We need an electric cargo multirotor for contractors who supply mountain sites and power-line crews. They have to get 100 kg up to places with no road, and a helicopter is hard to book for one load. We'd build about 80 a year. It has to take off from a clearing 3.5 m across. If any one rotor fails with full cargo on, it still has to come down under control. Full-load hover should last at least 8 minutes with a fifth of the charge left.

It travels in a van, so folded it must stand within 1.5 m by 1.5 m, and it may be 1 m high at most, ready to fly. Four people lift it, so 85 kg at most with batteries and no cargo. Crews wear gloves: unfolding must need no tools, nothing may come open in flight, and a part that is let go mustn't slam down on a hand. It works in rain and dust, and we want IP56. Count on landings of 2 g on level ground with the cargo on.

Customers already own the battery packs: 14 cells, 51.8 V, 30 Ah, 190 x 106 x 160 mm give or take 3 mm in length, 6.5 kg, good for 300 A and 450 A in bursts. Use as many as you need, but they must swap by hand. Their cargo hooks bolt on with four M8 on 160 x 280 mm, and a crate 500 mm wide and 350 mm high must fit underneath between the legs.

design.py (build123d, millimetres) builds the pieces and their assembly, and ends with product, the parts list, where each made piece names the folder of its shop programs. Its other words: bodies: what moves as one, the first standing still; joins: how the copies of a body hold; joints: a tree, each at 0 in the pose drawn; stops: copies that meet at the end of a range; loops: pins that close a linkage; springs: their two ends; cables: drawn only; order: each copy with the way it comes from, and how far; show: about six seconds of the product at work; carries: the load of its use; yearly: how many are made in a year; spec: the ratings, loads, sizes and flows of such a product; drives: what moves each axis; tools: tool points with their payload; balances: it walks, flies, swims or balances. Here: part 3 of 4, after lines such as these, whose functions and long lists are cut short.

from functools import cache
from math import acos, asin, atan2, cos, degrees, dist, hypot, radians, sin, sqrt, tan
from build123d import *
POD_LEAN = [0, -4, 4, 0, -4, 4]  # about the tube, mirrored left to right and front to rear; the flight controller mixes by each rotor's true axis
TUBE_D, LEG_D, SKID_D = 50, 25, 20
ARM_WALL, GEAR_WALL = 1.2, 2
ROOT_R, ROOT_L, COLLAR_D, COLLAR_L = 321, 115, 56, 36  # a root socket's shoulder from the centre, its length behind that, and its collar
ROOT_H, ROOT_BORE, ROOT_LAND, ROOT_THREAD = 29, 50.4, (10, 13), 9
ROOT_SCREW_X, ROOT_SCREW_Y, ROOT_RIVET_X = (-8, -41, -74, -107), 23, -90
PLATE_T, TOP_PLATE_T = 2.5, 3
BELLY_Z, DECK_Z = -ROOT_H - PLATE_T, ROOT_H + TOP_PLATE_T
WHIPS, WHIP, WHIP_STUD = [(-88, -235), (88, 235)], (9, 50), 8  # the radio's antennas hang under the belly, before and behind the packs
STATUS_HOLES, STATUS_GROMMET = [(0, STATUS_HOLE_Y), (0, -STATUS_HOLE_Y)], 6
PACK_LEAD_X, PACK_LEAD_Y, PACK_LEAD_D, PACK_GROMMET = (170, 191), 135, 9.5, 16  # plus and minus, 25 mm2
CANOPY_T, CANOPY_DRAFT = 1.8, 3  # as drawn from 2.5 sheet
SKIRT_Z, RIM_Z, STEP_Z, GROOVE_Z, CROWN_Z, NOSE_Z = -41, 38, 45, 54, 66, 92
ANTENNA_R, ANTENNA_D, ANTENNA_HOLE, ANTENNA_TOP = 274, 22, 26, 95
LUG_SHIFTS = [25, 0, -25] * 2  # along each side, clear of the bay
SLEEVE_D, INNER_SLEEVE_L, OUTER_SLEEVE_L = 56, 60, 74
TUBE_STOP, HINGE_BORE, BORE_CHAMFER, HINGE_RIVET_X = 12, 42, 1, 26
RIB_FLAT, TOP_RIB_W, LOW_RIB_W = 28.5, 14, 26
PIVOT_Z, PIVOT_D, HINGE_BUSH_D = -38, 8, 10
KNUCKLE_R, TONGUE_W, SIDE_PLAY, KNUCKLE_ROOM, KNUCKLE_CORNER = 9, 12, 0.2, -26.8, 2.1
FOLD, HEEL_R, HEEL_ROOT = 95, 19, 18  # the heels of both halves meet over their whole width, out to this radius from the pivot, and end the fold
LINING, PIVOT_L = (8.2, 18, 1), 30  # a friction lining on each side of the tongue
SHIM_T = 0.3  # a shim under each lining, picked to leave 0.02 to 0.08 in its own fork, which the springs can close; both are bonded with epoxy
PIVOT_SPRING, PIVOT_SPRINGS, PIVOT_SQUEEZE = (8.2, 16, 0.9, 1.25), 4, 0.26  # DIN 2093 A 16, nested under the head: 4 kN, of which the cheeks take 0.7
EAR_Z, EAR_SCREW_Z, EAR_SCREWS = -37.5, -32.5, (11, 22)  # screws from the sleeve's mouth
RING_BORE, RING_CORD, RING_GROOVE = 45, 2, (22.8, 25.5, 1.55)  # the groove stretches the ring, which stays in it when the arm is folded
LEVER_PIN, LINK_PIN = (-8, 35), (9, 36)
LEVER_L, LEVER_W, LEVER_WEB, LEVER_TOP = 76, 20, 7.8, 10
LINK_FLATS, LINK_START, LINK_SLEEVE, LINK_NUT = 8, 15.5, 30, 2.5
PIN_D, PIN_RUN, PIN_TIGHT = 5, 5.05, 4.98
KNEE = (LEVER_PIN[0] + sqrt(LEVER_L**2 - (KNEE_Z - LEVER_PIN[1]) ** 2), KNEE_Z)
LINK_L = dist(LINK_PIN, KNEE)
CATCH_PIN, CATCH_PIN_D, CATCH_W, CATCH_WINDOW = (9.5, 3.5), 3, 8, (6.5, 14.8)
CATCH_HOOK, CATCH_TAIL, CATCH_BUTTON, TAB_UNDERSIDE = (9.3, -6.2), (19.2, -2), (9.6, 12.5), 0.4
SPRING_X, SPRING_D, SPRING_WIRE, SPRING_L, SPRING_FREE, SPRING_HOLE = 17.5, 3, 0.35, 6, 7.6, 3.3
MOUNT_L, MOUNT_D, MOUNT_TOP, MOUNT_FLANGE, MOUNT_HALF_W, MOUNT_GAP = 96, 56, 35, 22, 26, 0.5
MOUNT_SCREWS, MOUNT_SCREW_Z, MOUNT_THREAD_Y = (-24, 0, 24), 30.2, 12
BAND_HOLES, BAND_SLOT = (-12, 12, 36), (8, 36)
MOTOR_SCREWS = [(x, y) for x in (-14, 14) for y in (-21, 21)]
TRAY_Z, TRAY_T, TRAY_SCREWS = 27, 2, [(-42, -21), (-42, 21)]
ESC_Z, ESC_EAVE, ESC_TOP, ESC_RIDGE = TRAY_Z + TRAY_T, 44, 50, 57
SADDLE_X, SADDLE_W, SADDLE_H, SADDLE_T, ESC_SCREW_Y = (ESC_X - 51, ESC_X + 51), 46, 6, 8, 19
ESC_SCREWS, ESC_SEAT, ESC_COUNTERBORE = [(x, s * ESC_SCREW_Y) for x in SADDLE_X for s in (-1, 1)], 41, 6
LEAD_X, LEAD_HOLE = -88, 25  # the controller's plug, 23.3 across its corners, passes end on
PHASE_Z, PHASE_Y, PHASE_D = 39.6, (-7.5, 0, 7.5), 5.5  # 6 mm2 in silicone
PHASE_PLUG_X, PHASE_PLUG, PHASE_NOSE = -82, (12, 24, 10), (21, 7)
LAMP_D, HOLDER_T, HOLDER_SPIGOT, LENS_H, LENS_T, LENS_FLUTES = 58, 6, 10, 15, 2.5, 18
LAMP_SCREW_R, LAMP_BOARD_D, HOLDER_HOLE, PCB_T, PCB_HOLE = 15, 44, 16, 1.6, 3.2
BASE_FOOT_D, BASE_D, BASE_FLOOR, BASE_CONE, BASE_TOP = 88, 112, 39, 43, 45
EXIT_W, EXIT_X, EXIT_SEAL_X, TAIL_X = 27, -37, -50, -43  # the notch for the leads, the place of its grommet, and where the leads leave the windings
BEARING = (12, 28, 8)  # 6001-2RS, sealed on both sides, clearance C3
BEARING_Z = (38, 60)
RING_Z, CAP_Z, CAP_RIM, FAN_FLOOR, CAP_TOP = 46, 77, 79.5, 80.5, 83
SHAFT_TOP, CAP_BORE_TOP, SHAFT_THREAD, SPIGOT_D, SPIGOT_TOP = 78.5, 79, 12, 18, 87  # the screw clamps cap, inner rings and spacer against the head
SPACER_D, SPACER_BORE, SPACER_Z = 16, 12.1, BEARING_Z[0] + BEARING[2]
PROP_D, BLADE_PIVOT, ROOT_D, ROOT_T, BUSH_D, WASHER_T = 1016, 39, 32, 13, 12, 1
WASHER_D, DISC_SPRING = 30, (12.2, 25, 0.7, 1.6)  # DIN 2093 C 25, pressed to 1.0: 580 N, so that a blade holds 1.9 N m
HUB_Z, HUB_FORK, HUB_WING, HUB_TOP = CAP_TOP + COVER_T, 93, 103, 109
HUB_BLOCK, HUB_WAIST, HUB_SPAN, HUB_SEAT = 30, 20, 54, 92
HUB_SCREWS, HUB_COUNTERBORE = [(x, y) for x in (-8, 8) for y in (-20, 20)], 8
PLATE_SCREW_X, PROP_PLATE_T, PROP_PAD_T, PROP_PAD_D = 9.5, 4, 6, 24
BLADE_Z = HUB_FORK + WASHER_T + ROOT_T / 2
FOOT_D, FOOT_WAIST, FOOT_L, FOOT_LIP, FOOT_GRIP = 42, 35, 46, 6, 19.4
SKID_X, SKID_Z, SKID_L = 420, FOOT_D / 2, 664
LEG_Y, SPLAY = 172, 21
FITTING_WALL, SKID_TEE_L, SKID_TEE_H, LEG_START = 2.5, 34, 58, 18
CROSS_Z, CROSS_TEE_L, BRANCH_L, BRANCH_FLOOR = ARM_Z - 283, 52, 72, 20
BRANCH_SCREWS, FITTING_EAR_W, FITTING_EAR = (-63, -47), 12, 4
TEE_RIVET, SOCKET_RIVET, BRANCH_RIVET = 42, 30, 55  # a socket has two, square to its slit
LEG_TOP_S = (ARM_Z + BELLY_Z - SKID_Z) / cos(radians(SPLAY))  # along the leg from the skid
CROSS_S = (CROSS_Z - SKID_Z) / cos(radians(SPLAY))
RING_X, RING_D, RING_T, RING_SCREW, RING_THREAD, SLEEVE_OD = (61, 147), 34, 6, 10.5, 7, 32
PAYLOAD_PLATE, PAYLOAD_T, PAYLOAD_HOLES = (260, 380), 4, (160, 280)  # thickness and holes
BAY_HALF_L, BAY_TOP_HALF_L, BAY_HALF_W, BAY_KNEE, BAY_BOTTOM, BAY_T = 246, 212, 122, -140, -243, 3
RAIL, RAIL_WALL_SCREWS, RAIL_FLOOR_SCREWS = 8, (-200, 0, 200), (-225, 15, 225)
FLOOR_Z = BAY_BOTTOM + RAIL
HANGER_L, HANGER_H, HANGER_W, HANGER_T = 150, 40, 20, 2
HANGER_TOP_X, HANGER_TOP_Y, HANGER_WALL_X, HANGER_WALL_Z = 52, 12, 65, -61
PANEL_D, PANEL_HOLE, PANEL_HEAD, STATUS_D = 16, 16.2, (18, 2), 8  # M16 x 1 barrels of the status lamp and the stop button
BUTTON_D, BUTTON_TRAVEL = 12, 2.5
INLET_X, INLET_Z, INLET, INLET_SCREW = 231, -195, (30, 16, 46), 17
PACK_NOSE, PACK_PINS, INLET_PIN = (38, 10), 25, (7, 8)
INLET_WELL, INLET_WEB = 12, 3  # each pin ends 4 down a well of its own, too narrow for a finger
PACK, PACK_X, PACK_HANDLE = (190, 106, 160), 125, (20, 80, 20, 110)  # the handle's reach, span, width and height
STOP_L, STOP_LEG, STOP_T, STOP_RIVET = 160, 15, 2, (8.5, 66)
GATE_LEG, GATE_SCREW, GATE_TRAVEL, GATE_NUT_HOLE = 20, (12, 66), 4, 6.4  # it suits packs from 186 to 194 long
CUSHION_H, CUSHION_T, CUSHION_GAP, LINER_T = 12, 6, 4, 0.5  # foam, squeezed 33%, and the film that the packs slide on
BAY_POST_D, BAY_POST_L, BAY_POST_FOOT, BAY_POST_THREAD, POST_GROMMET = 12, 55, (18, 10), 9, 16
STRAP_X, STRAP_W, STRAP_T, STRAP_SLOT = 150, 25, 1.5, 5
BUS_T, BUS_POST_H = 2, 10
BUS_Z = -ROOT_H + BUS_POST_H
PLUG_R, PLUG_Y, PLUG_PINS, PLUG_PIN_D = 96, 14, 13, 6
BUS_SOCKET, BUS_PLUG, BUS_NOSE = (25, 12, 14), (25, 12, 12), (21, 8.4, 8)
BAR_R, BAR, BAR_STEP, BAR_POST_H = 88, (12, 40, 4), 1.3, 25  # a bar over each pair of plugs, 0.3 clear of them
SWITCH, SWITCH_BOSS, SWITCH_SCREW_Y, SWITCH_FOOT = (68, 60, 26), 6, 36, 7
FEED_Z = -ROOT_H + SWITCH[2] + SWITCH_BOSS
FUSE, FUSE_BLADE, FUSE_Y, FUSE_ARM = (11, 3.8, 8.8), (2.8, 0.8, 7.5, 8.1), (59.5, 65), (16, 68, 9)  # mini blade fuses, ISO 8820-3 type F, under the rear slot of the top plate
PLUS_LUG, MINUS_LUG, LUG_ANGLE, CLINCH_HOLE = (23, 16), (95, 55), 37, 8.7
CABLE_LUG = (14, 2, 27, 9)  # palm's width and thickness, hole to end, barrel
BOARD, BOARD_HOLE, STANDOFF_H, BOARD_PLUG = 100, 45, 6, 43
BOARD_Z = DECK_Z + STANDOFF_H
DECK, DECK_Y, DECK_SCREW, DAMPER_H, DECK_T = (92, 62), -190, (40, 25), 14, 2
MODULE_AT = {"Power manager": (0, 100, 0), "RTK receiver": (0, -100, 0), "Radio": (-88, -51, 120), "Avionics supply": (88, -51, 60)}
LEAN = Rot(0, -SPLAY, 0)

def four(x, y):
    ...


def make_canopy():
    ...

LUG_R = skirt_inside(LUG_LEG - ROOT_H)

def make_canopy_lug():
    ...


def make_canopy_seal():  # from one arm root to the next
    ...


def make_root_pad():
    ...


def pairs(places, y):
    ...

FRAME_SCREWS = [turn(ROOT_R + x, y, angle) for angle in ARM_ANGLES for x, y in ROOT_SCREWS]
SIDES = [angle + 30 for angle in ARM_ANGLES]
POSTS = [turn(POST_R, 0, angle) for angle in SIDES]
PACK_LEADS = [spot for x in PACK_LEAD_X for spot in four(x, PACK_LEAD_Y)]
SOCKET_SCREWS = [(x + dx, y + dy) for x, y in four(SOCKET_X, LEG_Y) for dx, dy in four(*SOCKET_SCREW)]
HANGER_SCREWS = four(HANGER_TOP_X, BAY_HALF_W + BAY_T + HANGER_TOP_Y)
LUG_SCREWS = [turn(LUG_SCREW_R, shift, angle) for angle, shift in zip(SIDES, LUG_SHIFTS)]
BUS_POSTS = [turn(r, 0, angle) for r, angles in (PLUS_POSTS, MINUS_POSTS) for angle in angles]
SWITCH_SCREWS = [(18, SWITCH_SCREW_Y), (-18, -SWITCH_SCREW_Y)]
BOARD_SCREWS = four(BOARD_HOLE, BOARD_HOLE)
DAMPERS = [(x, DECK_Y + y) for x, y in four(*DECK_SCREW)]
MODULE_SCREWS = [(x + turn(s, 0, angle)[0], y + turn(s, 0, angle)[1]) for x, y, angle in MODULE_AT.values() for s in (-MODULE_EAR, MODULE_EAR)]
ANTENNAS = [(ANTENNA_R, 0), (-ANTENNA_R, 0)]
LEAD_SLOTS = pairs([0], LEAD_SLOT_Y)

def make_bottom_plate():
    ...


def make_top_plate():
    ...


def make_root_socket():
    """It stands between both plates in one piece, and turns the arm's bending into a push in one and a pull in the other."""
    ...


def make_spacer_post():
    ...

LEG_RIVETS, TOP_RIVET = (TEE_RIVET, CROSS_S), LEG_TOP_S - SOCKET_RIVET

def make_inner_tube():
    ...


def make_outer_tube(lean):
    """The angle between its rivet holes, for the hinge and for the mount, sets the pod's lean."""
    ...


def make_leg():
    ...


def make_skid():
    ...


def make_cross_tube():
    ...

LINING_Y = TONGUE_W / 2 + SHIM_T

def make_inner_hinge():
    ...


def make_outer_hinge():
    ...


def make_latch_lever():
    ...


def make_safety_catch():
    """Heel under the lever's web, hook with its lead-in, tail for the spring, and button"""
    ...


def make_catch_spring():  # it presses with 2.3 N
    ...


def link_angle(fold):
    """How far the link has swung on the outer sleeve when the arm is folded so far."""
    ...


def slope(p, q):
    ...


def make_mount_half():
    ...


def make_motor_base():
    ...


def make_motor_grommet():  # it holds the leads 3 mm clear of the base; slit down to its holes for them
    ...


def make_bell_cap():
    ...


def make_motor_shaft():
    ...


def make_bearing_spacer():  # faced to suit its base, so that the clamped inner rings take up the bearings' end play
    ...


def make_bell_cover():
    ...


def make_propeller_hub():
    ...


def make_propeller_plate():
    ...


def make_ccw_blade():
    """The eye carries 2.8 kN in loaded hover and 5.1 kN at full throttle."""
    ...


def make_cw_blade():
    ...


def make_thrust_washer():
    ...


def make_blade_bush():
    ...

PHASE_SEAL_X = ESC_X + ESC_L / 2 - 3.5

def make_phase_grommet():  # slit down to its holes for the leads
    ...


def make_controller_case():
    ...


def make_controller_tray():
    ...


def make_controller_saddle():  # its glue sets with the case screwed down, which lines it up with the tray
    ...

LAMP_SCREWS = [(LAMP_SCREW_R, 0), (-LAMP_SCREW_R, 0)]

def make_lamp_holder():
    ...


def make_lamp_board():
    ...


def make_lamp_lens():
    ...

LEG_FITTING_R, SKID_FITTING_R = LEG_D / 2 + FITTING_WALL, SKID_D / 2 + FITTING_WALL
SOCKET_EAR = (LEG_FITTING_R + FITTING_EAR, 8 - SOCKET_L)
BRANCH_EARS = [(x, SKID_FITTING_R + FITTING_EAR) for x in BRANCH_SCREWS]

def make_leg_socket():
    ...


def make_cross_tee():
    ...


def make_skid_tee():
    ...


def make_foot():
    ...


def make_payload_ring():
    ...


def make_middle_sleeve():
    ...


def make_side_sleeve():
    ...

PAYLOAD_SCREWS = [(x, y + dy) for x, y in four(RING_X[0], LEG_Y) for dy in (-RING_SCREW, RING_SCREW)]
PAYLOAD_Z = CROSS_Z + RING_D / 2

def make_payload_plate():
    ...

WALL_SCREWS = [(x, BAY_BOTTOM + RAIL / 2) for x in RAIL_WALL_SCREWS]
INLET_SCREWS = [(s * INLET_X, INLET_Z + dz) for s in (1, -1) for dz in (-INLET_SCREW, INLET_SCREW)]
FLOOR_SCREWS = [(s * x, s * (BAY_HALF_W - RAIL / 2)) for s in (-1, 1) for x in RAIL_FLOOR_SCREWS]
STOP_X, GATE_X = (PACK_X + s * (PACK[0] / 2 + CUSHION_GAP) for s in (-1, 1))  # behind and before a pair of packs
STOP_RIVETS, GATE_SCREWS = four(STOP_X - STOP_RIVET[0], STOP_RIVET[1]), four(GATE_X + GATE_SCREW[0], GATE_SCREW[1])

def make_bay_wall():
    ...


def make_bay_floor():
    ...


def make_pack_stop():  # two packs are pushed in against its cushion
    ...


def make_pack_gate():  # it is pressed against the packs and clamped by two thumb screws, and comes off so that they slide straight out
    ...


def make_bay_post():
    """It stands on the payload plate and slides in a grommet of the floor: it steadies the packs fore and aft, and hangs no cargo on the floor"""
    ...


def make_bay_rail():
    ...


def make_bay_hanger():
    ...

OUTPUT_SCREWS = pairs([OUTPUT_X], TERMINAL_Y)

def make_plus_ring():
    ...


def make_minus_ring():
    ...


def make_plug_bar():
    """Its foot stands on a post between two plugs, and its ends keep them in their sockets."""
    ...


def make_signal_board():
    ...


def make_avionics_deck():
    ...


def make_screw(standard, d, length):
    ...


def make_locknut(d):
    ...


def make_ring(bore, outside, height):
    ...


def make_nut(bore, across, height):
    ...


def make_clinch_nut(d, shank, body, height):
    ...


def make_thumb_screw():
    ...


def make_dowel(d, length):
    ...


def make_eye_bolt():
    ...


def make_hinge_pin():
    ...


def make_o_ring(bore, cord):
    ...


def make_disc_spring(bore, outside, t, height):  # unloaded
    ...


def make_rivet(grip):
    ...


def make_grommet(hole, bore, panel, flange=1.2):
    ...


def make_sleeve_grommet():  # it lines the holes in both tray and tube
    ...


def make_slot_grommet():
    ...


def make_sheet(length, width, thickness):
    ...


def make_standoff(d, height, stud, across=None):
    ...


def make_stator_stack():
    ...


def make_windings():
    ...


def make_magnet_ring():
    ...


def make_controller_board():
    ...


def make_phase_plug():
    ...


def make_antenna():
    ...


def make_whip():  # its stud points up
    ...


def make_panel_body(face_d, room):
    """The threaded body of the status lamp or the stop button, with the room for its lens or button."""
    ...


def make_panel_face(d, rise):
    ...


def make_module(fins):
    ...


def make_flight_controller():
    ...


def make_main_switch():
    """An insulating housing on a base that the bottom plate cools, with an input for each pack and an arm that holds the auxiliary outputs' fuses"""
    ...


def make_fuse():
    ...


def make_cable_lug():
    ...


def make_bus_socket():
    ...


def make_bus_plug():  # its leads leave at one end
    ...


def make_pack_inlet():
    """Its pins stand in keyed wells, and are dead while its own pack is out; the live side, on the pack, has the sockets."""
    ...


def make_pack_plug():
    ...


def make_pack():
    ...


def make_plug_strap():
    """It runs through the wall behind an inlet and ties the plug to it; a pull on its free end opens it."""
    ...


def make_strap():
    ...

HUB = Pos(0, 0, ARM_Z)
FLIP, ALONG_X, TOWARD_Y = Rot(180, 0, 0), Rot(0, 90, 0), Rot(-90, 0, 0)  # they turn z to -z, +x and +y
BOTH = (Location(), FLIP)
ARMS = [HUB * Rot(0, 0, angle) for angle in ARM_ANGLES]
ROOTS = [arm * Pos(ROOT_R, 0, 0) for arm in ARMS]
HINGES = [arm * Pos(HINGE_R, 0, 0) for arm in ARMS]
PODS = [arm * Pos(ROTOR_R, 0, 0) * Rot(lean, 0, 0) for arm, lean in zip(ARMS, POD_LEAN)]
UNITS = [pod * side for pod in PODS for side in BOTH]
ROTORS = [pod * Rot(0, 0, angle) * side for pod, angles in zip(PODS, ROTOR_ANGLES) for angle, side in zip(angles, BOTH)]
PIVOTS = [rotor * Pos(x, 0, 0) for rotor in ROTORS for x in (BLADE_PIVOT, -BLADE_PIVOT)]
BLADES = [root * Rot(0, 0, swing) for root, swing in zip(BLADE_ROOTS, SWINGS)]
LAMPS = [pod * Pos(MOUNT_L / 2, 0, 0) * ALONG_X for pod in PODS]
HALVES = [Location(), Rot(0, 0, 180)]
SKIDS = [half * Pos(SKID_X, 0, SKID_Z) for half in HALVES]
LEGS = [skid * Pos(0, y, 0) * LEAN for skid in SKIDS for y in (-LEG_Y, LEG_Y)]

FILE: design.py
SOCKETS = [leg * Pos(0, 0, LEG_TOP_S) * LEAN.inverse() for leg in LEGS]
TEES = [leg * Pos(0, 0, CROSS_S) * LEAN.inverse() for leg in LEGS]
CROSSES = [Pos(0, y, CROSS_Z) for y in (-LEG_Y, LEG_Y)]
BAY_SIDES = [HUB * half for half in HALVES[::-1]]  # front, then rear
WALLS = [side * Pos(0, BAY_HALF_W + BAY_T, 0) * Rot(90, 0, 0) for side in BAY_SIDES]  # z points into the bay
INLETS = [HUB * Pos(x, y, INLET_Z) * Rot(0, 0, 0 if x > 0 else 180) for x, y in four(INLET_X, BAY_HALF_W + BAY_T + INLET[1] / 2)]
PLUGS = [arm * Pos(PLUG_R, y, BUS_Z + BUS_T) for arm in ARMS for y in (PLUG_Y, -PLUG_Y)]
LEVERS = [hinge * Pos(LEVER_PIN[0], 0, LEVER_PIN[1]) * Rot(0, -slope(LEVER_PIN, KNEE), 0) for hinge in HINGES]
KNEES = [lever * Pos(LEVER_L, 0, 0) for lever in LEVERS]
LINKS = [hinge * Pos(LINK_PIN[0], 0, LINK_PIN[1]) * Rot(0, -slope(LINK_PIN, KNEE), 0) for hinge in HINGES]
OUTER_TUBES = {0: "Outer tube", 4: "Right leaning tube", -4: "Left leaning tube"}  # seen from the hub
PANELS = [wall * Pos(0, HANGER_WALL_Z, -HANGER_T) * FLIP for wall in WALLS]  # the status lamp in front, the stop button behind
LUGS = [HUB * Pos(sx * x, sy * y, z) * Rot(0, 0, slope((0, 0), (sx * cos(radians(LUG_ANGLE)), sy * sin(radians(LUG_ANGLE)))))
        for (x, y), z in ((PLUS_LUG, FEED_Z), (MINUS_LUG, BUS_Z + BUS_T)) for sx, sy in four(1, 1)]
TERMINALS = [HUB * Pos(x, y, BUS_Z + BUS_T) for x, y in OUTPUT_SCREWS]
STOPS_AT = [side * Pos(STOP_X, 0, FLOOR_Z + PLATE_T) * Rot(0, 0, 180) for side in BAY_SIDES]
GATES = [side * Pos(GATE_X, 0, FLOOR_Z + PLATE_T) for side in BAY_SIDES]
M6_WASHER, M8_WASHER = (6.4, 12, 1.6), (8.4, 16, 1.6)
SPRING_SEAT_Y = LOW_RIB_W / 2 + M8_WASHER[2]

PIVOT_HEAD_Y = SPRING_SEAT_Y + (PIVOT_SPRINGS - 1) * PIVOT_SPRING[2] + PIVOT_SPRING[3] - PIVOT_SQUEEZE  # the shoulder ends inside the far cheek, so that the nut can draw


def on(frames, *places):
    return [frame * place for frame in frames for place in places]


def at(spots, z, turned_by=Location()):
    return [Pos(x, y, z) * turned_by for x, y in spots]


def across(x, z, y):
    """A screw or pin through the hinge, with its z toward -y."""
    return Pos(x, y, z) * Rot(90, 0, 0)


PLACES = {
    "Bottom plate": [HUB * Pos(0, 0, BELLY_Z)],
    "Top plate": [HUB * Pos(0, 0, ROOT_H)],
    "Root socket": ROOTS,
    "Root rivet": on(ROOTS, Pos(ROOT_RIVET_X, -COLLAR_D / 2, 0) * Rot(90, 0, 0)),
    "Root pad": on(ROOTS, Plane.YZ.location),
    "Frame screw": on([HUB], *at(FRAME_SCREWS, DECK_Z), *at(FRAME_SCREWS, BELLY_Z, FLIP)),
    "Spacer post": on([HUB], *at(POSTS, 0)),
    "Post screw": on([HUB], *at(POSTS, DECK_Z), *at(POSTS, BELLY_Z, FLIP)),
    "Canopy": [HUB],
    "Canopy lug": [HUB * Rot(0, 0, angle) * Pos(LUG_R, shift, -ROOT_H) * Rot(0, 0, 180) for angle, shift in zip(SIDES, LUG_SHIFTS)],
    "Canopy screw": on([HUB], *at(LUG_SCREWS, BELLY_Z, FLIP)),
    "Canopy seal": ARMS,
    "Antenna grommet": on([HUB], *at(ANTENNAS, RIM_Z)),
    "Antenna": on([HUB], *at(ANTENNAS, DECK_Z)),
    "Radio antenna": on([HUB], *at(WHIPS, BELLY_Z)),
    "Antenna nut": on([HUB], *at(WHIPS, -ROOT_H)),
    "Slot grommet": on([HUB], *at(LEAD_SLOTS, DECK_Z)),
    "Inner tube": ARMS,
    "Inner hinge": HINGES,
    "Outer hinge": HINGES,
    "Hinge screw": on(HINGES, *[across(way * (length - x), EAR_SCREW_Z, -LOW_RIB_W / 2) for way, length in ((-1, INNER_SLEEVE_L), (1, OUTER_SLEEVE_L)) for x in EAR_SCREWS]),
    "Hinge bush": on(HINGES, across(0, PIVOT_Z, TONGUE_W / 2)),
    "Hinge shim": on(HINGES, across(0, PIVOT_Z, -TONGUE_W / 2), across(0, PIVOT_Z, TONGUE_W / 2) * FLIP),
    "Hinge lining": on(HINGES, across(0, PIVOT_Z, -LINING_Y), across(0, PIVOT_Z, LINING_Y) * FLIP),
    "Spring seat": on(HINGES, across(0, PIVOT_Z, -LOW_RIB_W / 2)),
    "Hinge spring": on(HINGES, *[across(0, PIVOT_Z, -SPRING_SEAT_Y - k * PIVOT_SPRING[2]) for k in range(PIVOT_SPRINGS)]),
    "Hinge pin": on(HINGES, across(0, PIVOT_Z, PIVOT_L - PIVOT_HEAD_Y)),
    "Hinge washer": on(HINGES, across(0, PIVOT_Z, LOW_RIB_W / 2) * FLIP),
    "Hinge nut": on(HINGES, across(0, PIVOT_Z, LOW_RIB_W / 2 + M6_WASHER[2]) * FLIP),
    "Rubber ring": on(HINGES, Pos(-RING_GROOVE[2] / 2, 0, 0) * ALONG_X),
    "Hinge rivet": on(HINGES, *at([(-HINGE_RIVET_X, 0), (HINGE_RIVET_X, 0)], RIB_FLAT)),
    "Latch lever": LEVERS,
    "Latch link": on(LINKS, Pos(LINK_START, 0, 0) * ALONG_X),
    "Link nut": on(LINKS, Pos(LINK_START - LINK_NUT, 0, 0) * ALONG_X),
    "Link eye": on(LINKS, Rot(0, -90, 0)),
    "Knee eye": on(LINKS, Pos(LINK_L, 0, 0) * ALONG_X),
    "Lever pin": on(HINGES, across(*LEVER_PIN, LEVER_W / 2), across(*KNEE, LEVER_W / 2)),
    "Link pin": on(HINGES, across(*LINK_PIN, TOP_RIB_W / 2)),
    "Safety catch": KNEES,
    "Catch pin": on(KNEES, across(*CATCH_PIN, LEVER_W / 2)),
    "Catch spring": on(KNEES, Pos(SPRING_X, 0, CATCH_TAIL[1])),
    **{name: [pod for pod, its in zip(PODS, POD_LEAN) if its == lean] for lean, name in OUTER_TUBES.items()},
    "Mount half": UNITS,
    "Mount screw": on(UNITS, *[Pos(x, MOUNT_HALF_W, MOUNT_SCREW_Z) * TOWARD_Y for x in MOUNT_SCREWS]),
    "Mount rivet": on(UNITS, Pos(BAND_HOLES[1], MOUNT_D / 2, 0) * TOWARD_Y),
    "Lamp holder": LAMPS,
    "Lamp board": on(LAMPS, Pos(0, 0, HOLDER_T)),
    "Lamp lens": on(LAMPS, Pos(0, 0, HOLDER_T)),
    "Lens screw": on(LAMPS, *at(LAMP_SCREWS, HOLDER_T + LENS_H)),
    "Controller saddle": on(UNITS, *[Pos(x, 0, 0) for x in SADDLE_X]),
    "Controller tray": on(UNITS, Pos(0, 0, TRAY_Z)),
    "Controller grommet": on(UNITS, Pos(LEAD_X, 0, ESC_Z)),
    "Controller board": UNITS,
    "Controller case": UNITS,
    "Phase plug": on(UNITS, Pos(PHASE_PLUG_X, 0, PHASE_Z)),
    "Phase grommet": on(UNITS, Plane.YZ.offset(PHASE_SEAL_X).location),
    "Case screw": on(UNITS, *at(ESC_SCREWS, ESC_SEAT)),
    "Tray screw": on(UNITS, *at(TRAY_SCREWS, ESC_Z)),
    "Motor base": UNITS,
    "Motor grommet": on(UNITS, Plane.YZ.offset(EXIT_SEAL_X).location),
    "Motor screw": on(UNITS, *at(MOTOR_SCREWS, BASE_FLOOR)),
    "Stator stack": UNITS,
    "Stator windings": UNITS,
    "Bearing outer ring": on(UNITS, *[Pos(0, 0, z) for z in BEARING_Z]),
    "Bearing inner ring": on(UNITS, *[Pos(0, 0, z) for z in BEARING_Z]),
    "Bearing spacer": on(ROTORS, Pos(0, 0, SPACER_Z)),
    "Motor shaft": ROTORS,
    "Bell cap": ROTORS,
    "Magnet ring": ROTORS,
    "Shaft screw": on(ROTORS, Pos(0, 0, SPIGOT_TOP)),
    "Bell cover": on(ROTORS, Pos(0, 0, CAP_TOP)),
    "Propeller hub": ROTORS,
    "Hub screw": on(ROTORS, *at(HUB_SCREWS, HUB_SEAT)),
    "Propeller plate": on(ROTORS, Pos(0, 0, HUB_TOP)),
    "Plate screw": on(ROTORS, *at([(PLATE_SCREW_X, 0), (-PLATE_SCREW_X, 0)], HUB_TOP + PROP_PLATE_T)),
    "Blade bush": on(PIVOTS, Pos(0, 0, HUB_FORK)),
    "Blade washer": on(PIVOTS, Pos(0, 0, HUB_FORK)),
    "Thrust washer": on(PIVOTS, Pos(0, 0, BLADE_Z + ROOT_T / 2)),
    "Disc spring": on(PIVOTS, Pos(0, 0, BLADE_Z + ROOT_T / 2 + WASHER_T)),
    "Blade bolt": on(PIVOTS, Pos(0, 0, HUB_TOP + PROP_PAD_T)),
    "CW blade": [place for k, place in enumerate(BLADES) if k // 4 % 2 == 0],
    "CCW blade": [place for k, place in enumerate(BLADES) if k // 4 % 2 == 1],
    "Skid": on(SKIDS, LEAN),
    "Foot": on(SKIDS, *[side * Pos(0, SKID_L / 2 + FOOT_LIP - FOOT_L, 0) * TOWARD_Y for side in BOTH]),
    "Skid tee": LEGS,
    "Leg": LEGS,
    "Cross tee": TEES,
    "Leg socket": SOCKETS,
    "Leg rivet": on(LEGS, *[Pos(LEG_FITTING_R, 0, s) * ALONG_X for s in LEG_RIVETS], Pos(SKID_FITTING_R, 0, 0) * ALONG_X,
                    *[half * Pos(0, LEG_FITTING_R, TOP_RIVET) * TOWARD_Y for half in HALVES]),
    "Socket clamp screw": on(SOCKETS, LEAN * across(*SOCKET_EAR, -FITTING_EAR_W / 2)),
    "Tee clamp screw": on(TEES, *[across(*ear, -FITTING_EAR_W / 2) for ear in BRANCH_EARS]),
    "Tee rivet": on(TEES, Pos(-BRANCH_RIVET, 0, -SKID_FITTING_R) * FLIP),
    "Socket screw": on([HUB], *at(SOCKET_SCREWS, -ROOT_H)),
    "Cross tube": CROSSES,
    "Payload ring": on(CROSSES, *[Pos(s * x, 0, 0) * Plane.YZ.location for x in RING_X for s in (1, -1)]),
    "Middle sleeve": on(CROSSES, ALONG_X),
    "Side sleeve": on(CROSSES, *[Pos(s * sum(RING_X) / 2, 0, 0) * ALONG_X for s in (1, -1)]),
    "Payload plate": [Pos(0, 0, PAYLOAD_Z)],
    "Payload screw": at(PAYLOAD_SCREWS, PAYLOAD_Z + PAYLOAD_T),
    "Bay wall": WALLS,
    "Bay floor": [HUB * Pos(0, 0, FLOOR_Z)],
    "Bay rail": on(BAY_SIDES, Pos(0, BAY_HALF_W - RAIL / 2, FLOOR_Z - RAIL / 2)),
    "Wall screw": on(WALLS, *at(WALL_SCREWS, 0, FLIP)),
    "Floor screw": on([HUB], *at(FLOOR_SCREWS, FLOOR_Z + PLATE_T)),
    "Pack stop": STOPS_AT,
    "Stop rivet": on([HUB], *at(STOP_RIVETS, FLOOR_Z + PLATE_T + STOP_T)),
    "Pack gate": GATES,
    "Gate nut": on(GATES, *at(pairs(GATE_SCREW[:1], GATE_SCREW[1]), STOP_T)),
    "Gate screw": on(GATES, *at(pairs(GATE_SCREW[:1], GATE_SCREW[1]), -PLATE_T, FLIP)),
    "Pack cushion": on(STOPS_AT + GATES, Pos(0, 0, STOP_LEG - CUSHION_H / 2) * Rot(0, -90, 0)),
    "Bay liner": on(BAY_SIDES, Pos(PACK_X, 0, FLOOR_Z + PLATE_T)),
    "Bay post": [Pos(0, 0, PAYLOAD_Z + PAYLOAD_T)],
    "Bay post screw": [Pos(0, 0, PAYLOAD_Z) * FLIP],
    "Post grommet": [HUB * Pos(0, 0, FLOOR_Z + PLATE_T)],
    "Bay hanger": on(BAY_SIDES, Pos(0, BAY_HALF_W + BAY_T, BELLY_Z) * Rot(0, 180, 0)),
    "Hanger screw": on(WALLS, *at([(s * HANGER_WALL_X, HANGER_WALL_Z) for s in (1, -1)], -HANGER_T, FLIP)) + on([HUB], *at(HANGER_SCREWS, -ROOT_H)),
    "Hanger nut": on(WALLS, *at([(s * HANGER_WALL_X, HANGER_WALL_Z) for s in (1, -1)], BAY_T)) + on([HUB], *at(HANGER_SCREWS, BELLY_Z - HANGER_T, FLIP)),
    "Status lamp": PANELS[:1],
    "Status lens": PANELS[:1],
    "Stop switch": PANELS[1:],
    "Stop button": PANELS[1:],
    "Panel nut": on(PANELS, Pos(0, 0, -HANGER_T - BAY_T) * FLIP),
    "Pack inlet": INLETS,
    "Inlet pin": on(INLETS, *[Pos(INLET[0] / 2 - INLET_WELL, 0, s * PACK_PINS / 2) * ALONG_X for s in (1, -1)]),
    "Inlet screw": on(WALLS, *at(INLET_SCREWS, BAY_T)),
    "Pack plug": on(INLETS, Pos(INLET[0] / 2, 0, 0)),
    "Plug strap": [inlet * BOTH[k % 2] for k, inlet in enumerate(INLETS)],
    "Battery pack": [HUB * Pos(x, y, FLOOR_Z + PLATE_T + LINER_T) * Rot(0, 0, 0 if x > 0 else 180) for x, y in four(PACK_X, PACK[1] / 2)],
    "Battery strap": on([HUB], *at([(STRAP_X, 0), (-STRAP_X, 0)], FLOOR_Z)),
    "Lead grommet": on([HUB], *at(PACK_LEADS, -ROOT_H)),
    "Status grommet": on([HUB], *at(STATUS_HOLES, -ROOT_H)),
    "Main switch": [HUB * Pos(0, 0, -ROOT_H)],
    "Tap fuse": [HUB * Pos(0, y, SWITCH[2] - ROOT_H) for y in FUSE_Y],
    "Switch screw": on([HUB], *at(SWITCH_SCREWS, BELLY_Z, FLIP)),
    "Bus post": on([HUB], *at(BUS_POSTS, -ROOT_H)),
    "Bus nut": on([HUB], *at(BUS_POSTS, BELLY_Z, FLIP)),
    "Plus ring": [HUB * Pos(0, 0, BUS_Z)],
    "Minus ring": [HUB * Pos(0, 0, BUS_Z)],
    "Bus screw": on([HUB], *at(BUS_POSTS, BUS_Z + BUS_T)),
    "Terminal washer": TERMINALS,
    "Terminal screw": on(TERMINALS, Pos(0, 0, M8_WASHER[2])),
    "Clinch nut": on(LUGS[4:], Pos(0, 0, -BUS_T) * FLIP),
    "Cable lug": LUGS,
    "Lug washer": on(LUGS, Pos(0, 0, CABLE_LUG[1])),
    "Lug screw": on(LUGS, Pos(0, 0, CABLE_LUG[1] + M6_WASHER[2])),
    "Bus socket": PLUGS,
    "Controller plug": on(PLUGS, Pos(0, 0, BUS_SOCKET[2])),
    "Bar post": on(ARMS, Pos(BAR_R, 0, BUS_Z + BUS_T)),
    "Bar nut": on(ARMS, Pos(BAR_R, 0, BUS_Z) * FLIP),
    "Plug bar": on(ARMS, Pos(BAR_R, 0, BUS_Z + BUS_T + BAR_POST_H)),
    "Bar screw": on(ARMS, Pos(BAR_R, 0, BUS_Z + BUS_T + BAR_POST_H + BAR[2])),
    "Board standoff": on([HUB], *at(BOARD_SCREWS, DECK_Z)),
    "Signal board": [HUB * Pos(0, 0, BOARD_Z)],
    "Board screw": on([HUB], *at(BOARD_SCREWS, BOARD_Z + PCB_T)),
    "Deck damper": on([HUB], *at(DAMPERS, DECK_Z)),
    "Avionics deck": [HUB * Pos(0, DECK_Y, DECK_Z + DAMPER_H)],
    "Deck screw": on([HUB], *at(DAMPERS, DECK_Z + DAMPER_H + DECK_T)),
    "Flight controller": [HUB * Pos(0, DECK_Y, DECK_Z + DAMPER_H + DECK_T)],
    **{name: [HUB * Pos(x, y, DECK_Z) * Rot(0, 0, angle)] for name, (x, y, angle) in MODULE_AT.items()},
    "Module screw": on([HUB], *at(MODULE_SCREWS, DECK_Z + 2)),
}

# Screws: standard, thread, length, finish. All that run in metal threads go in with thread locker, which has no join of its own
BLACK_STEEL, STAINLESS = "blackened steel", "stainless steel"
SCREWS = {
    "Frame screw": ("ISO7380", 5, 10, "zinc steel"), "Post screw": ("ISO7380", 4, 10, STAINLESS), "Canopy screw": ("ISO7380", 4, 8, STAINLESS),
    "Hinge screw": ("ISO7380", 4, 25, BLACK_STEEL), "Mount screw": ("ISO7380", 4, 35, BLACK_STEEL), "Lens screw": ("ISO7380", 3, 20, STAINLESS),
    "Case screw": ("ISO4762", 3, 20, BLACK_STEEL), "Tray screw": ("ISO7380", 3, 8, STAINLESS), "Motor screw": ("ISO4762", 4, 12, BLACK_STEEL),
    "Shaft screw": ("ISO7380", 6, 16, BLACK_STEEL), "Hub screw": ("ISO4762", 4, 16, BLACK_STEEL), "Plate screw": ("ISO10642", 4, 12, BLACK_STEEL),
    "Blade bolt": ("ISO7380", 8, 30, STAINLESS), "Socket clamp screw": ("ISO7380", 3, 12, STAINLESS), "Tee clamp screw": ("ISO7380", 3, 12, STAINLESS),
    "Socket screw": ("ISO7380", 4, 8, STAINLESS), "Payload screw": ("ISO7380", 3, 10, STAINLESS), "Wall screw": ("ISO7380", 3, 10, BLACK_STEEL),
    "Floor screw": ("ISO7380", 3, 10, BLACK_STEEL), "Hanger screw": ("ISO7380", 4, 12, STAINLESS), "Inlet screw": ("ISO7380", 3, 12, STAINLESS),
    "Switch screw": ("ISO7380", 4, 8, STAINLESS), "Bus screw": ("ISO7380", 4, 10, STAINLESS), "Terminal screw": ("ISO7380", 8, 12, STAINLESS),
    "Bar screw": ("ISO7380", 4, 10, STAINLESS), "Lug screw": ("ISO7380", 6, 10, STAINLESS), "Bay post screw": ("ISO7380", 5, 10, "zinc steel"),
    "Board screw": ("ISO7380", 3, 5, STAINLESS), "Deck screw": ("ISO7380", 3, 6, STAINLESS), "Module screw": ("ISO7380", 3, 5, STAINLESS),
}


def placed(name, piece=None):
    piece = piece or make_screw(*SCREWS[name][:3])
    return [place * piece for place in PLACES[name]]


if __name__ == "__main__":
    assembly = Compound(children=[
        *placed("Bottom plate", make_bottom_plate()),  # Bottom plate
        *placed("Top plate", make_top_plate()),  # Top plate
        *placed("Root socket", make_root_socket()),  # Root socket
        *placed("Root rivet", make_rivet((COLLAR_D - TUBE_D) / 2 + ARM_WALL)),  # Root rivet
        *placed("Root pad", make_root_pad()),  # Root pad
        *placed("Frame screw"),  # Frame screw
        *placed("Spacer post", make_spacer_post()),  # Spacer post
        *placed("Post screw"),  # Post screw
        *placed("Canopy", make_canopy()),  # Canopy
        *placed("Canopy lug", make_canopy_lug()),  # Canopy lug
        *placed("Canopy screw"),  # Canopy screw
        *placed("Canopy seal", make_canopy_seal()),  # Canopy seal
        *placed("Antenna grommet", make_grommet(ANTENNA_HOLE, ANTENNA_D - 0.5, CANOPY_T, 2.5)),  # Antenna grommet
        *placed("Antenna", make_antenna()),  # Antenna
        *placed("Radio antenna", make_whip()),  # Radio antenna
        *placed("Antenna nut", make_nut(6, 10, 3)),  # Antenna nut
        *placed("Slot grommet", make_slot_grommet()),  # Slot grommet
        *placed("Inner tube", make_inner_tube()),  # Inner tube
        *placed("Inner hinge", make_inner_hinge()),  # Inner hinge
        *placed("Outer hinge", make_outer_hinge()),  # Outer hinge
        *placed("Hinge screw"),  # Hinge screw
        *placed("Hinge bush", make_ring(PIVOT_D, HINGE_BUSH_D, TONGUE_W)),  # Hinge bush
        *placed("Hinge shim", make_ring(*LINING[:2], SHIM_T)),  # Hinge shim
        *placed("Hinge lining", make_ring(*LINING)),  # Hinge lining
        *placed("Spring seat", make_ring(*M8_WASHER)),  # Spring seat
        *placed("Hinge spring", make_disc_spring(*PIVOT_SPRING)),  # Hinge spring
        *placed("Hinge pin", make_hinge_pin()),  # Hinge pin
        *placed("Hinge washer", make_ring(*M6_WASHER)),  # Hinge washer
        *placed("Hinge nut", make_locknut(6)),  # Hinge nut
        *placed("Rubber ring", make_o_ring(RING_BORE, RING_CORD)),  # Rubber ring
        *placed("Hinge rivet", make_rivet(RIB_FLAT - TUBE_D / 2 + ARM_WALL)),  # Hinge rivet
        *placed("Latch lever", make_latch_lever()),  # Latch lever
        *placed("Latch link", make_nut(5, LINK_FLATS, LINK_SLEEVE)),  # Latch link
        *placed("Link nut", make_nut(5, LINK_FLATS, LINK_NUT)),  # Link nut
        *placed("Link eye", make_eye_bolt()),  # Link eye
        *placed("Knee eye", make_eye_bolt()),  # Knee eye
        *placed("Lever pin", make_dowel(PIN_D, LEVER_W)),  # Lever pin
        *placed("Link pin", make_dowel(PIN_D, TOP_RIB_W)),  # Link pin
        *placed("Safety catch", make_safety_catch()),  # Safety catch
        *placed("Catch pin", make_dowel(CATCH_PIN_D, LEVER_W)),  # Catch pin
        *placed("Catch spring", make_catch_spring()),  # Catch spring
        *placed("Outer tube", make_outer_tube(0)),  # Outer tube
        *placed("Right leaning tube", make_outer_tube(max(POD_LEAN))),  # Right leaning tube
        *placed("Left leaning tube", make_outer_tube(min(POD_LEAN))),  # Left leaning tube
        *placed("Mount half", make_mount_half()),  # Mount half
        *placed("Mount screw"),  # Mount screw
        *placed("Mount rivet", make_rivet((MOUNT_D - TUBE_D) / 2 + ARM_WALL)),  # Mount rivet
        *placed("Lamp holder", make_lamp_holder()),  # Lamp holder
        *placed("Lamp board", make_lamp_board()),  # Lamp board
        *placed("Lamp lens", make_lamp_lens()),  # Lamp lens
        *placed("Lens screw"),  # Lens screw
        *placed("Controller saddle", make_controller_saddle()),  # Controller saddle
        *placed("Controller tray", make_controller_tray()),  # Controller tray
        *placed("Controller grommet", make_sleeve_grommet()),  # Controller grommet
        *placed("Controller board", make_controller_board()),  # Controller board
        *placed("Controller case", make_controller_case()),  # Controller case
        *placed("Phase plug", make_phase_plug()),  # Phase plug
        *placed("Phase grommet", make_phase_grommet()),  # Phase grommet
        *placed("Case screw"),  # Case screw
        *placed("Tray screw"),  # Tray screw
        *placed("Motor base", make_motor_base()),  # Motor base
        *placed("Motor grommet", make_motor_grommet()),  # Motor grommet
        *placed("Motor screw"),  # Motor screw
        *placed("Stator stack", make_stator_stack()),  # Stator stack
        *placed("Stator windings", make_windings()),  # Stator windings
        *placed("Bearing outer ring", make_ring(17.7, *BEARING[1:])),  # Bearing outer ring
        *placed("Bearing inner ring", make_ring(BEARING[0], 17.1, BEARING[2])),  # Bearing inner ring
        *placed("Bearing spacer", make_bearing_spacer()),  # Bearing spacer
        *placed("Motor shaft", make_motor_shaft()),  # Motor shaft
        *placed("Bell cap", make_bell_cap()),  # Bell cap
        *placed("Magnet ring", make_magnet_ring()),  # Magnet ring
        *placed("Shaft screw"),  # Shaft screw
        *placed("Bell cover", make_bell_cover()),  # Bell cover
        *placed("Propeller hub", make_propeller_hub()),  # Propeller hub
        *placed("Hub screw"),  # Hub screw
        *placed("Propeller plate", make_propeller_plate()),  # Propeller plate
        *placed("Plate screw"),  # Plate screw
        *placed("Blade bush", make_blade_bush()),  # Blade bush
        *placed("Blade washer", make_ring(BUSH_D + 0.2, WASHER_D, WASHER_T)),  # Blade washer
        *placed("Thrust washer", make_thrust_washer()),  # Thrust washer
        *placed("Disc spring", make_disc_spring(*DISC_SPRING)),  # Disc spring
        *placed("Blade bolt"),  # Blade bolt
        *placed("CW blade", make_cw_blade()),  # CW blade
        *placed("CCW blade", make_ccw_blade()),  # CCW blade
        *placed("Skid", make_skid()),  # Skid
        *placed("Foot", make_foot()),  # Foot
        *placed("Skid tee", make_skid_tee()),  # Skid tee
        *placed("Leg", make_leg()),  # Leg
        *placed("Cross tee", make_cross_tee()),  # Cross tee
        *placed("Leg socket", make_leg_socket()),  # Leg socket
        *placed("Leg rivet", make_rivet(FITTING_WALL + GEAR_WALL)),  # Leg rivet
        *placed("Socket clamp screw"),  # Socket clamp screw
        *placed("Tee clamp screw"),  # Tee clamp screw
        *placed("Tee rivet", make_rivet(FITTING_WALL + GEAR_WALL)),  # Tee rivet
        *placed("Socket screw"),  # Socket screw
        *placed("Cross tube", make_cross_tube()),  # Cross tube
        *placed("Payload ring", make_payload_ring()),  # Payload ring
        *placed("Middle sleeve", make_middle_sleeve()),  # Middle sleeve
        *placed("Side sleeve", make_side_sleeve()),  # Side sleeve
        *placed("Payload plate", make_payload_plate()),  # Payload plate
        *placed("Payload screw"),  # Payload screw
        *placed("Bay wall", make_bay_wall()),  # Bay wall
        *placed("Bay floor", make_bay_floor()),  # Bay floor
        *placed("Bay rail", make_bay_rail()),  # Bay rail
        *placed("Wall screw"),  # Wall screw
        *placed("Floor screw"),  # Floor screw
        *placed("Pack stop", make_pack_stop()),  # Pack stop
        *placed("Stop rivet", make_rivet(STOP_T + PLATE_T)),  # Stop rivet
        *placed("Pack gate", make_pack_gate()),  # Pack gate
        *placed("Gate nut", make_clinch_nut(5, GATE_NUT_HOLE, 8.7, 2)),  # Gate nut
        *placed("Gate screw", make_thumb_screw()),  # Gate screw

        *placed("Pack cushion", make_sheet(CUSHION_H, STOP_L, CUSHION_T)),  # Pack cushion
        *placed("Bay liner", make_sheet(PACK[0], 2 * PACK[1], LINER_T)),  # Bay liner
        *placed("Bay post", make_bay_post()),  # Bay post
        *placed("Bay post screw"),  # Bay post screw
        *placed("Post grommet", make_grommet(POST_GROMMET, BAY_POST_D, PLATE_T, 2.5)),  # Post grommet
        *placed("Bay hanger", make_bay_hanger()),  # Bay hanger
        *placed("Hanger screw"),  # Hanger screw
        *placed("Hanger nut", make_locknut(4)),  # Hanger nut
        *placed("Status lamp", make_panel_body(STATUS_D + 0.1, 2.5)),  # Status lamp
        *placed("Status lens", make_panel_face(STATUS_D, 2)),  # Status lens
        *placed("Stop switch", make_panel_body(BUTTON_D + 0.2, 2.5 + BUTTON_TRAVEL)),  # Stop switch
        *placed("Stop button", make_panel_face(BUTTON_D, 0.3)),  # Stop button
        *placed("Panel nut", make_nut(PANEL_D, 18, 3)),  # Panel nut
        *placed("Pack inlet", make_pack_inlet()),  # Pack inlet
        *placed("Inlet pin", make_dowel(*INLET_PIN)),  # Inlet pin
        *placed("Inlet screw"),  # Inlet screw
        *placed("Pack plug", make_pack_plug()),  # Pack plug
        *placed("Plug strap", make_plug_strap()),  # Plug strap
        *placed("Battery pack", make_pack()),  # Battery pack
        *placed("Battery strap", make_strap()),  # Battery strap
        *placed("Lead grommet", make_grommet(PACK_GROMMET, PACK_LEAD_D + 0.1, PLATE_T)),  # Lead grommet
        *placed("Status grommet", make_grommet(STATUS_GROMMET, 3.6, PLATE_T)),  # Status grommet
        *placed("Main switch", make_main_switch()),  # Main switch
        *placed("Tap fuse", make_fuse()),  # Tap fuse
        *placed("Switch screw"),  # Switch screw
        *placed("Bus post", make_standoff(4, BUS_POST_H, 8, 7)),  # Bus post
        *placed("Bus nut", make_locknut(4)),  # Bus nut
        *placed("Plus ring", make_plus_ring()),  # Plus ring
        *placed("Minus ring", make_minus_ring()),  # Minus ring
        *placed("Bus screw"),  # Bus screw
        *placed("Terminal washer", make_ring(*M8_WASHER)),  # Terminal washer
        *placed("Terminal screw"),  # Terminal screw
        *placed("Clinch nut", make_clinch_nut(6, CLINCH_HOLE, 11, 4)),  # Clinch nut
        *placed("Cable lug", make_cable_lug()),  # Cable lug
        *placed("Lug washer", make_ring(*M6_WASHER)),  # Lug washer
        *placed("Lug screw"),  # Lug screw
        *placed("Bus socket", make_bus_socket()),  # Bus socket
        *placed("Controller plug", make_bus_plug()),  # Controller plug
        *placed("Bar post", make_standoff(4, BAR_POST_H, 8, 7)),  # Bar post
        *placed("Bar nut", make_locknut(4)),  # Bar nut
        *placed("Plug bar", make_plug_bar()),  # Plug bar
        *placed("Bar screw"),  # Bar screw
        *placed("Board standoff", make_standoff(3, STANDOFF_H, 4, 5.5)),  # Board standoff
        *placed("Signal board", make_signal_board()),  # Signal board
        *placed("Board screw"),  # Board screw
        *placed("Deck damper", make_standoff(3, DAMPER_H, 4)),  # Deck damper
        *placed("Avionics deck", make_avionics_deck()),  # Avionics deck
        *placed("Deck screw"),  # Deck screw
        *placed("Flight controller", make_flight_controller()),  # Flight controller
        *placed("Power manager", make_module(8)),  # Power manager
        *placed("Avionics supply", make_module(8)),  # Avionics supply
        *placed("RTK receiver", make_module(0)),  # RTK receiver
        *placed("Radio", make_module(6)),  # Radio
        *placed("Module screw"),  # Module screw
    ])


# ---------------------------------------------------------------- the product's description

def names(piece, group=0, of=1):
    """The copies of a piece in one of `of` equal groups: arm 2 of 6, rotor 5 of 12."""
    count = len(PLACES[piece]) // of
    return [f"{piece}-{group * count + k + 1}" for k in range(count)]


def one(piece, index=0):
    return f"{piece}-{index + 1}"


def every(pieces, group, of):
    return [copy for piece in pieces for copy in names(piece, group, of)]


def point(frame, *spot):
    return [round(v, 3) for v in (frame * Pos(*spot)).position]


def heading(frame, *way):
    return [round(v, 6) for v in ((frame * Pos(*way)).position - frame.position).normalized()]


def offset(frame, *move):
    return [round(v, 3) for v in (frame * Pos(*move)).position - frame.position]


def blade(index):
    arm, k = divmod(index, 4)
    return one(("CW blade", "CCW blade")[arm % 2], arm // 2 * 4 + k)


def outer_tube(i):
    return one(OUTER_TUBES[POD_LEAN[i]], POD_LEAN[:i].count(POD_LEAN[i]))


def joined_to_tube(piece, how):
    return [[copy, outer_tube(i), how] for i in range(6) for copy in names(piece, i, 6)]


def joined(first, second, how):
    """Each copy of the first piece with the copy of the second that carries it."""
    many, few = len(PLACES[first]), len(PLACES[second])
    return [[one(first, k), one(second, k * few // many), how] for k in range(many)]


def put(copies, travel=30, way=(0, 0, 1)):
    """Steps that bring copies in from `way`, taken in each copy's own coordinates."""
    steps = {}
    for copy in copies:
        piece, _, number = copy.rpartition("-")
        steps.setdefault(tuple(heading(PLACES[piece][int(number) - 1], *way)), []).append(copy)
    return [{"put": batch, "from": list(direction), "travel": travel} for direction, batch in steps.items()]


def screw_in(piece, group=0, of=1):
    return put(names(piece, group, of), SCREWS[piece][2] + 3)


def together(copies, frame, way, travel):
    return {"put": copies, "from": heading(frame, *way), "travel": travel}


def built_aside(name, first, steps, frame, way, travel):
    return [{"group": name, "steps": [{"put": [first]}, *steps]}, together(["@" + name], frame, way, travel)]


X, Y, UP, DOWN, BACK = (1, 0, 0), (0, 1, 0), (0, 0, 1), (0, 0, -1), (-1, 0, 0)


def drive_steps(j):
    """The motor is finished and run on the bench, and slid in along the arm, which takes its plug home; the controller's case and the propeller come last."""
    unit, mine = UNITS[j], lambda piece: names(piece, j, 12)
    lower, upper = ([*rings] for rings in zip(mine("Bearing outer ring"), mine("Bearing inner ring")))
    motor = [  # the lower bearing is pressed on by its inner ring and in by its outer, the upper by both at once
        *built_aside(f"shaft {j + 1}", one("Motor shaft", j), [together(lower, unit, UP, 45), *put(mine("Bearing spacer"), 40)], unit, DOWN, 50),
        together(upper, unit, UP, 20), together(mine("Motor grommet"), unit, UP, 15), together(mine("Stator stack") + mine("Stator windings"), unit, UP, 40),
        *built_aside(f"bell {j + 1}", one("Bell cap", j), put(mine("Magnet ring"), 20, DOWN), unit, UP, 45), *screw_in("Shaft screw", j, 12)]
    return [
        *put(mine("Controller saddle"), 15), *built_aside(f"tray {j + 1}", one("Controller tray", j), put(mine("Controller grommet"), 12), unit, UP, 30),
        *screw_in("Tray screw", j, 12), *put(mine("Controller board")),
        {"group": f"motor {j + 1}", "steps": [{"put": mine("Motor base")}, *motor]},
        *[{"put": copies, "path": [offset(unit, 8, 0, 0), offset(unit, 0, 0, 30)]} for copies in (mine("Phase plug"), [f"@motor {j + 1}"])], *put(mine("Motor screw"), 65),
        together(mine("Phase grommet"), unit, UP, 20), *put(mine("Controller case"), 40), *put(mine("Case screw"), 35),
        *put(mine("Bell cover"), 15), *put(mine("Propeller hub"), 15), *put(mine("Hub screw"), 35),
        *put(mine("Blade bush"), 20), *put(mine("Blade washer"), 25), together([blade(2 * j), blade(2 * j + 1)], unit, UP, 35),
        *put(mine("Thrust washer"), 10), *put(mine("Disc spring"), 10), *put(mine("Propeller plate"), 10), *screw_in("Plate screw", j, 12), *screw_in("Blade bolt", j, 12)]


def inner_arm_steps(i):
    mine = lambda piece: names(piece, i, 6)
    return [*built_aside(f"inner arm {i + 1}", one("Inner tube", i), [
        *put(mine("Root socket"), 160, BACK), *put(mine("Root rivet"), 15), *put(mine("Root pad"), 230),
        *put(mine("Inner hinge"), 60, X), *put(mine("Hinge rivet")[:1], 15), *put(mine("Hinge screw")[:2]), *put(mine("Rubber ring"), 10)], ARMS[i], UP, 70),
        *screw_in("Frame screw", 6 + i, 12)]


def outer_arm_steps(i):
    """It is hung on its hinge pin when the hub is closed."""
    arm, mine = ARMS[i], lambda piece: names(piece, i, 6)
    outer = [
        *put(mine("Mount half"), 40, Y), *screw_in("Mount screw", i, 6), *put(mine("Mount rivet"), 15),
        *put(mine("Lamp holder"), 20), *put(mine("Lamp board"), 10), *put(mine("Lamp lens"), 15), *screw_in("Lens screw", i, 6),
        *built_aside(f"outer sleeve {i + 1}", one("Outer hinge", i), put(mine("Hinge bush"), 25) + put(mine("Hinge shim"), 15) + put(mine("Hinge lining"), 15), arm, BACK, 75),
        *put(mine("Hinge rivet")[1:], 15), *put(mine("Hinge screw")[2:]),
        *drive_steps(2 * i), *drive_steps(2 * i + 1)]
    link = [*put(mine("Link nut"), 15), *put(mine("Latch link"), 15), *put(mine("Knee eye"), 15)]
    lever = [*put(mine("Catch spring"), 12, DOWN), *put(mine("Safety catch"), 22, DOWN), *put(mine("Catch pin"), 25)]
    pivot = [step for copy in mine("Hinge spring")[::-1] + mine("Spring seat") for step in put([copy], 45, DOWN)]
    return [
        *built_aside(f"outer arm {i + 1}", outer_tube(i), outer, arm, X, 25), *built_aside(f"pivot {i + 1}", one("Hinge pin", i), pivot, arm, (0, -1, 0), 45),
        *put(mine("Hinge washer"), 15), *put(mine("Hinge nut"), 15),
        *built_aside(f"link {i + 1}", one("Link eye", i), link, arm, UP, 25), *put(mine("Link pin"), 25),
        {"group": f"lever {i + 1}", "steps": [{"put": mine("Latch lever")}, *lever]}, {"put": [f"@lever {i + 1}"], "path": [offset(arm, 1.9, 0, 0), offset(arm, 0, 0, 25)]},
        *put(mine("Lever pin"), 30)]


def side_steps(s):
    mine = lambda piece: names(piece, s, 2)
    tees = mine("Skid tee")
    return [*put(tees[:1], 190, (0, -1, 0)), *put(tees[1:], 190, Y), *put(mine("Foot"), 50), *put(mine("Leg"), 50),
            *put(mine("Cross tee"), 300, heading(LEAN, *UP)), *put(mine("Leg socket"), 60, heading(LEAN, *UP)),
            *screw_in("Socket clamp screw", s, 2), *put(mine("Leg rivet"), 15)]


def cross_steps(c):
    rings, sleeves = names("Payload ring", c, 2), names("Side sleeve", c, 2)
    slide = lambda copies, travel: [*put(copies[:1], travel), *put(copies[1:], travel, DOWN)]
    return built_aside(f"cross tube {c + 1}", one("Cross tube", c), [
        *put(names("Middle sleeve", c, 2), 310), *slide(rings[:2], 190), *slide(sleeves, 185), *slide(rings[2:], 105)], Location(), BACK, 60)


BAY_STEPS = [
    *put(names("Bay rail"), 15, DOWN), *screw_in("Floor screw"), *put(names("Post grommet"), 12), *put(names("Pack stop"), 10), *put(names("Stop rivet"), 15),
    *put(names("Bay liner") + names("Pack cushion", 0, 2), 10),
    *[step for w, unit in enumerate((("Status lamp", "Status lens"), ("Stop switch", "Stop button"))) for step in built_aside(f"wall {w + 1}", one("Bay wall", w), [
        *put(names("Bay hanger", w, 2), 25, Y), *screw_in("Hanger screw", w, 4), *put(names("Hanger nut", w, 4), 12),
        together([one(piece) for piece in unit], PANELS[w], UP, 36), *put(names("Panel nut", w, 2), 32),
        together(every(["Pack inlet", "Inlet pin"], 1 - w, 2), WALLS[w], DOWN, 20), *screw_in("Inlet screw", w, 2)], WALLS[w], DOWN, 20)],
    *screw_in("Wall screw")]
BUS_STEPS = [*put(names("Clinch nut"), 10), *put(names("Bus socket"), 10), *put(names("Plus ring"), 10, DOWN), *put(names("Bar post"), 12), *put(names("Bar nut"), 12)]  # soldered on the bench, from below
FLOOR_STEPS = [
    *put(names("Lead grommet") + names("Status grommet"), 12), *put(names("Radio antenna"), 12, DOWN), *put(names("Antenna nut"), 10), *put(names("Spacer post"), 10), *screw_in("Post screw", 1, 2),
    *put(names("Main switch"), 10), *screw_in("Switch screw"), *put(names("Bus post"), 12), *put(names("Bus nut"), 12),
    *built_aside("bus", one("Minus ring"), BUS_STEPS, HUB, UP, 40), *screw_in("Bus screw"),
    *put(names("Terminal washer"), 10), *screw_in("Terminal screw"),
    *[step for i in range(6) for step in inner_arm_steps(i)],
    *built_aside("bay", one("Bay floor"), BAY_STEPS, HUB, DOWN, 20), *screw_in("Hanger screw", 1, 2), *put(names("Hanger nut", 1, 2), 10),
    *put(names("Cable lug"), 10), *put(names("Lug washer"), 10), *screw_in("Lug screw")]
CANOPY_STEPS = [*put(names("Canopy lug"), 30, X), *put(names("Canopy seal"), 20, DOWN)]
ORDER = [
    {"put": [one("Skid", 0)]}, *side_steps(0), *cross_steps(0), *cross_steps(1),
    *built_aside("left gear", one("Skid", 1), side_steps(1), Location(), BACK, 60), *put(names("Tee rivet"), 15), *screw_in("Tee clamp screw"),
    *put(names("Payload plate"), 20), *screw_in("Payload screw"), *put(names("Bay post"), 10), *screw_in("Bay post screw"),
    *built_aside("hub floor", one("Bottom plate"), FLOOR_STEPS, HUB, UP, 260), *screw_in("Socket screw"),
    *built_aside("hub roof", one("Top plate"), put(names("Slot grommet"), 12), HUB, UP, 30), *screw_in("Frame screw", 0, 2), *screw_in("Post screw", 0, 2),
    *[step for i in range(6) for step in outer_arm_steps(i)], *put(names("Controller plug"), 50), *put(names("Plug bar"), 50), *put(names("Bar screw"), 40),
    *put(names("Board standoff") + names("Deck damper") + names("Antenna") + [one(name) for name in MODULE_AT], 12), *screw_in("Module screw"),
    *put(names("Signal board") + names("Avionics deck"), 15), *screw_in("Board screw"), *screw_in("Deck screw"), *put(names("Flight controller"), 15), *put(names("Tap fuse"), 55),
    *built_aside("canopy", one("Canopy"), CANOPY_STEPS, HUB, UP, 150), *[step for k in range(6) for step in screw_in("Canopy screw", k, 6)], *put(names("Antenna grommet"), 70),
    *[{"put": [one("Battery pack", k)], "path": [[s * 240, 0, 0], [0, 0, -170], [s * 1000, 0, 0]]} for k, s in enumerate((1, -1, -1, 1))],
    *[step for g, gate in enumerate(GATES) for step in built_aside(f"gate {g + 1}", one("Pack gate", g), put(names("Gate nut", g, 2) + [one("Pack cushion", 2 + g)], 10), gate, X, 35)],
    *put(names("Gate screw"), 12),
    {"put": names("Battery strap"), "in_place": "threaded"}, *put(names("Pack plug"), 15, X), {"put": names("Plug strap"), "in_place": "threaded"}]

ARM_PIECES = ["Outer hinge", "Hinge bush", "Hinge shim", "Hinge lining", "Link pin", "Mount half", "Mount screw", "Mount rivet", "Lamp holder", "Lamp board", "Lamp lens", "Lens screw",
              "Controller saddle", "Controller tray", "Controller grommet", "Controller board", "Controller case", "Phase plug", "Phase grommet", "Case screw", "Tray screw",
              "Motor base", "Motor grommet", "Motor screw", "Stator stack", "Stator windings", "Bearing outer ring"]
ROTOR_PIECES = ["Motor shaft", "Bearing inner ring", "Bearing spacer", "Bell cap", "Magnet ring", "Shaft screw", "Bell cover", "Propeller hub", "Hub screw", "Propeller plate", "Plate screw",
                "Blade bush", "Blade washer", "Thrust washer", "Disc spring", "Blade bolt"]
ROTOR_NAMES = [f"{level} rotor {i + 1}" for i in range(6) for level in ("upper", "lower")]
BLADE_NAMES = [f"{rotor} blade {letter}" for rotor in ROTOR_NAMES for letter in "AB"]
SENSE = [1 if j // 2 % 2 else -1 for j in range(12)]  # anticlockwise seen from above is 1; both rotors of an arm turn alike, and neighbours oppose
LINK_SWING = round(link_angle(FOLD), 1)
TAIL = (CATCH_TAIL[0] - CATCH_PIN[0], CATCH_TAIL[1] - CATCH_PIN[1])
CATCH_SWING = round(degrees(asin((TAB_UNDERSIDE - CATCH_PIN[1]) / hypot(*TAIL))) - slope((0, 0), TAIL), 1)  # until its tail meets the lever
# The clamped split faces bear the lift, and the toggle the arm's weight; in both it stays loaded and past centre.
DEAD_CENTRE = 0.04  # the latch springs by so many degrees of fold as it passes centre
BODIES = {"frame": [one("Bottom plate")], "stop button": names("Stop button")}
JOINTS = [{"name": "stop button", "type": "slide", "on": "frame", "moves": "stop button", "at": point(PANELS[1], 0, 0, PANEL_HEAD[1]), "axis": heading(PANELS[1], *DOWN), "range": [0, BUTTON_TRAVEL]}]
STOPS, LOOPS, SPRINGS = [], [], []
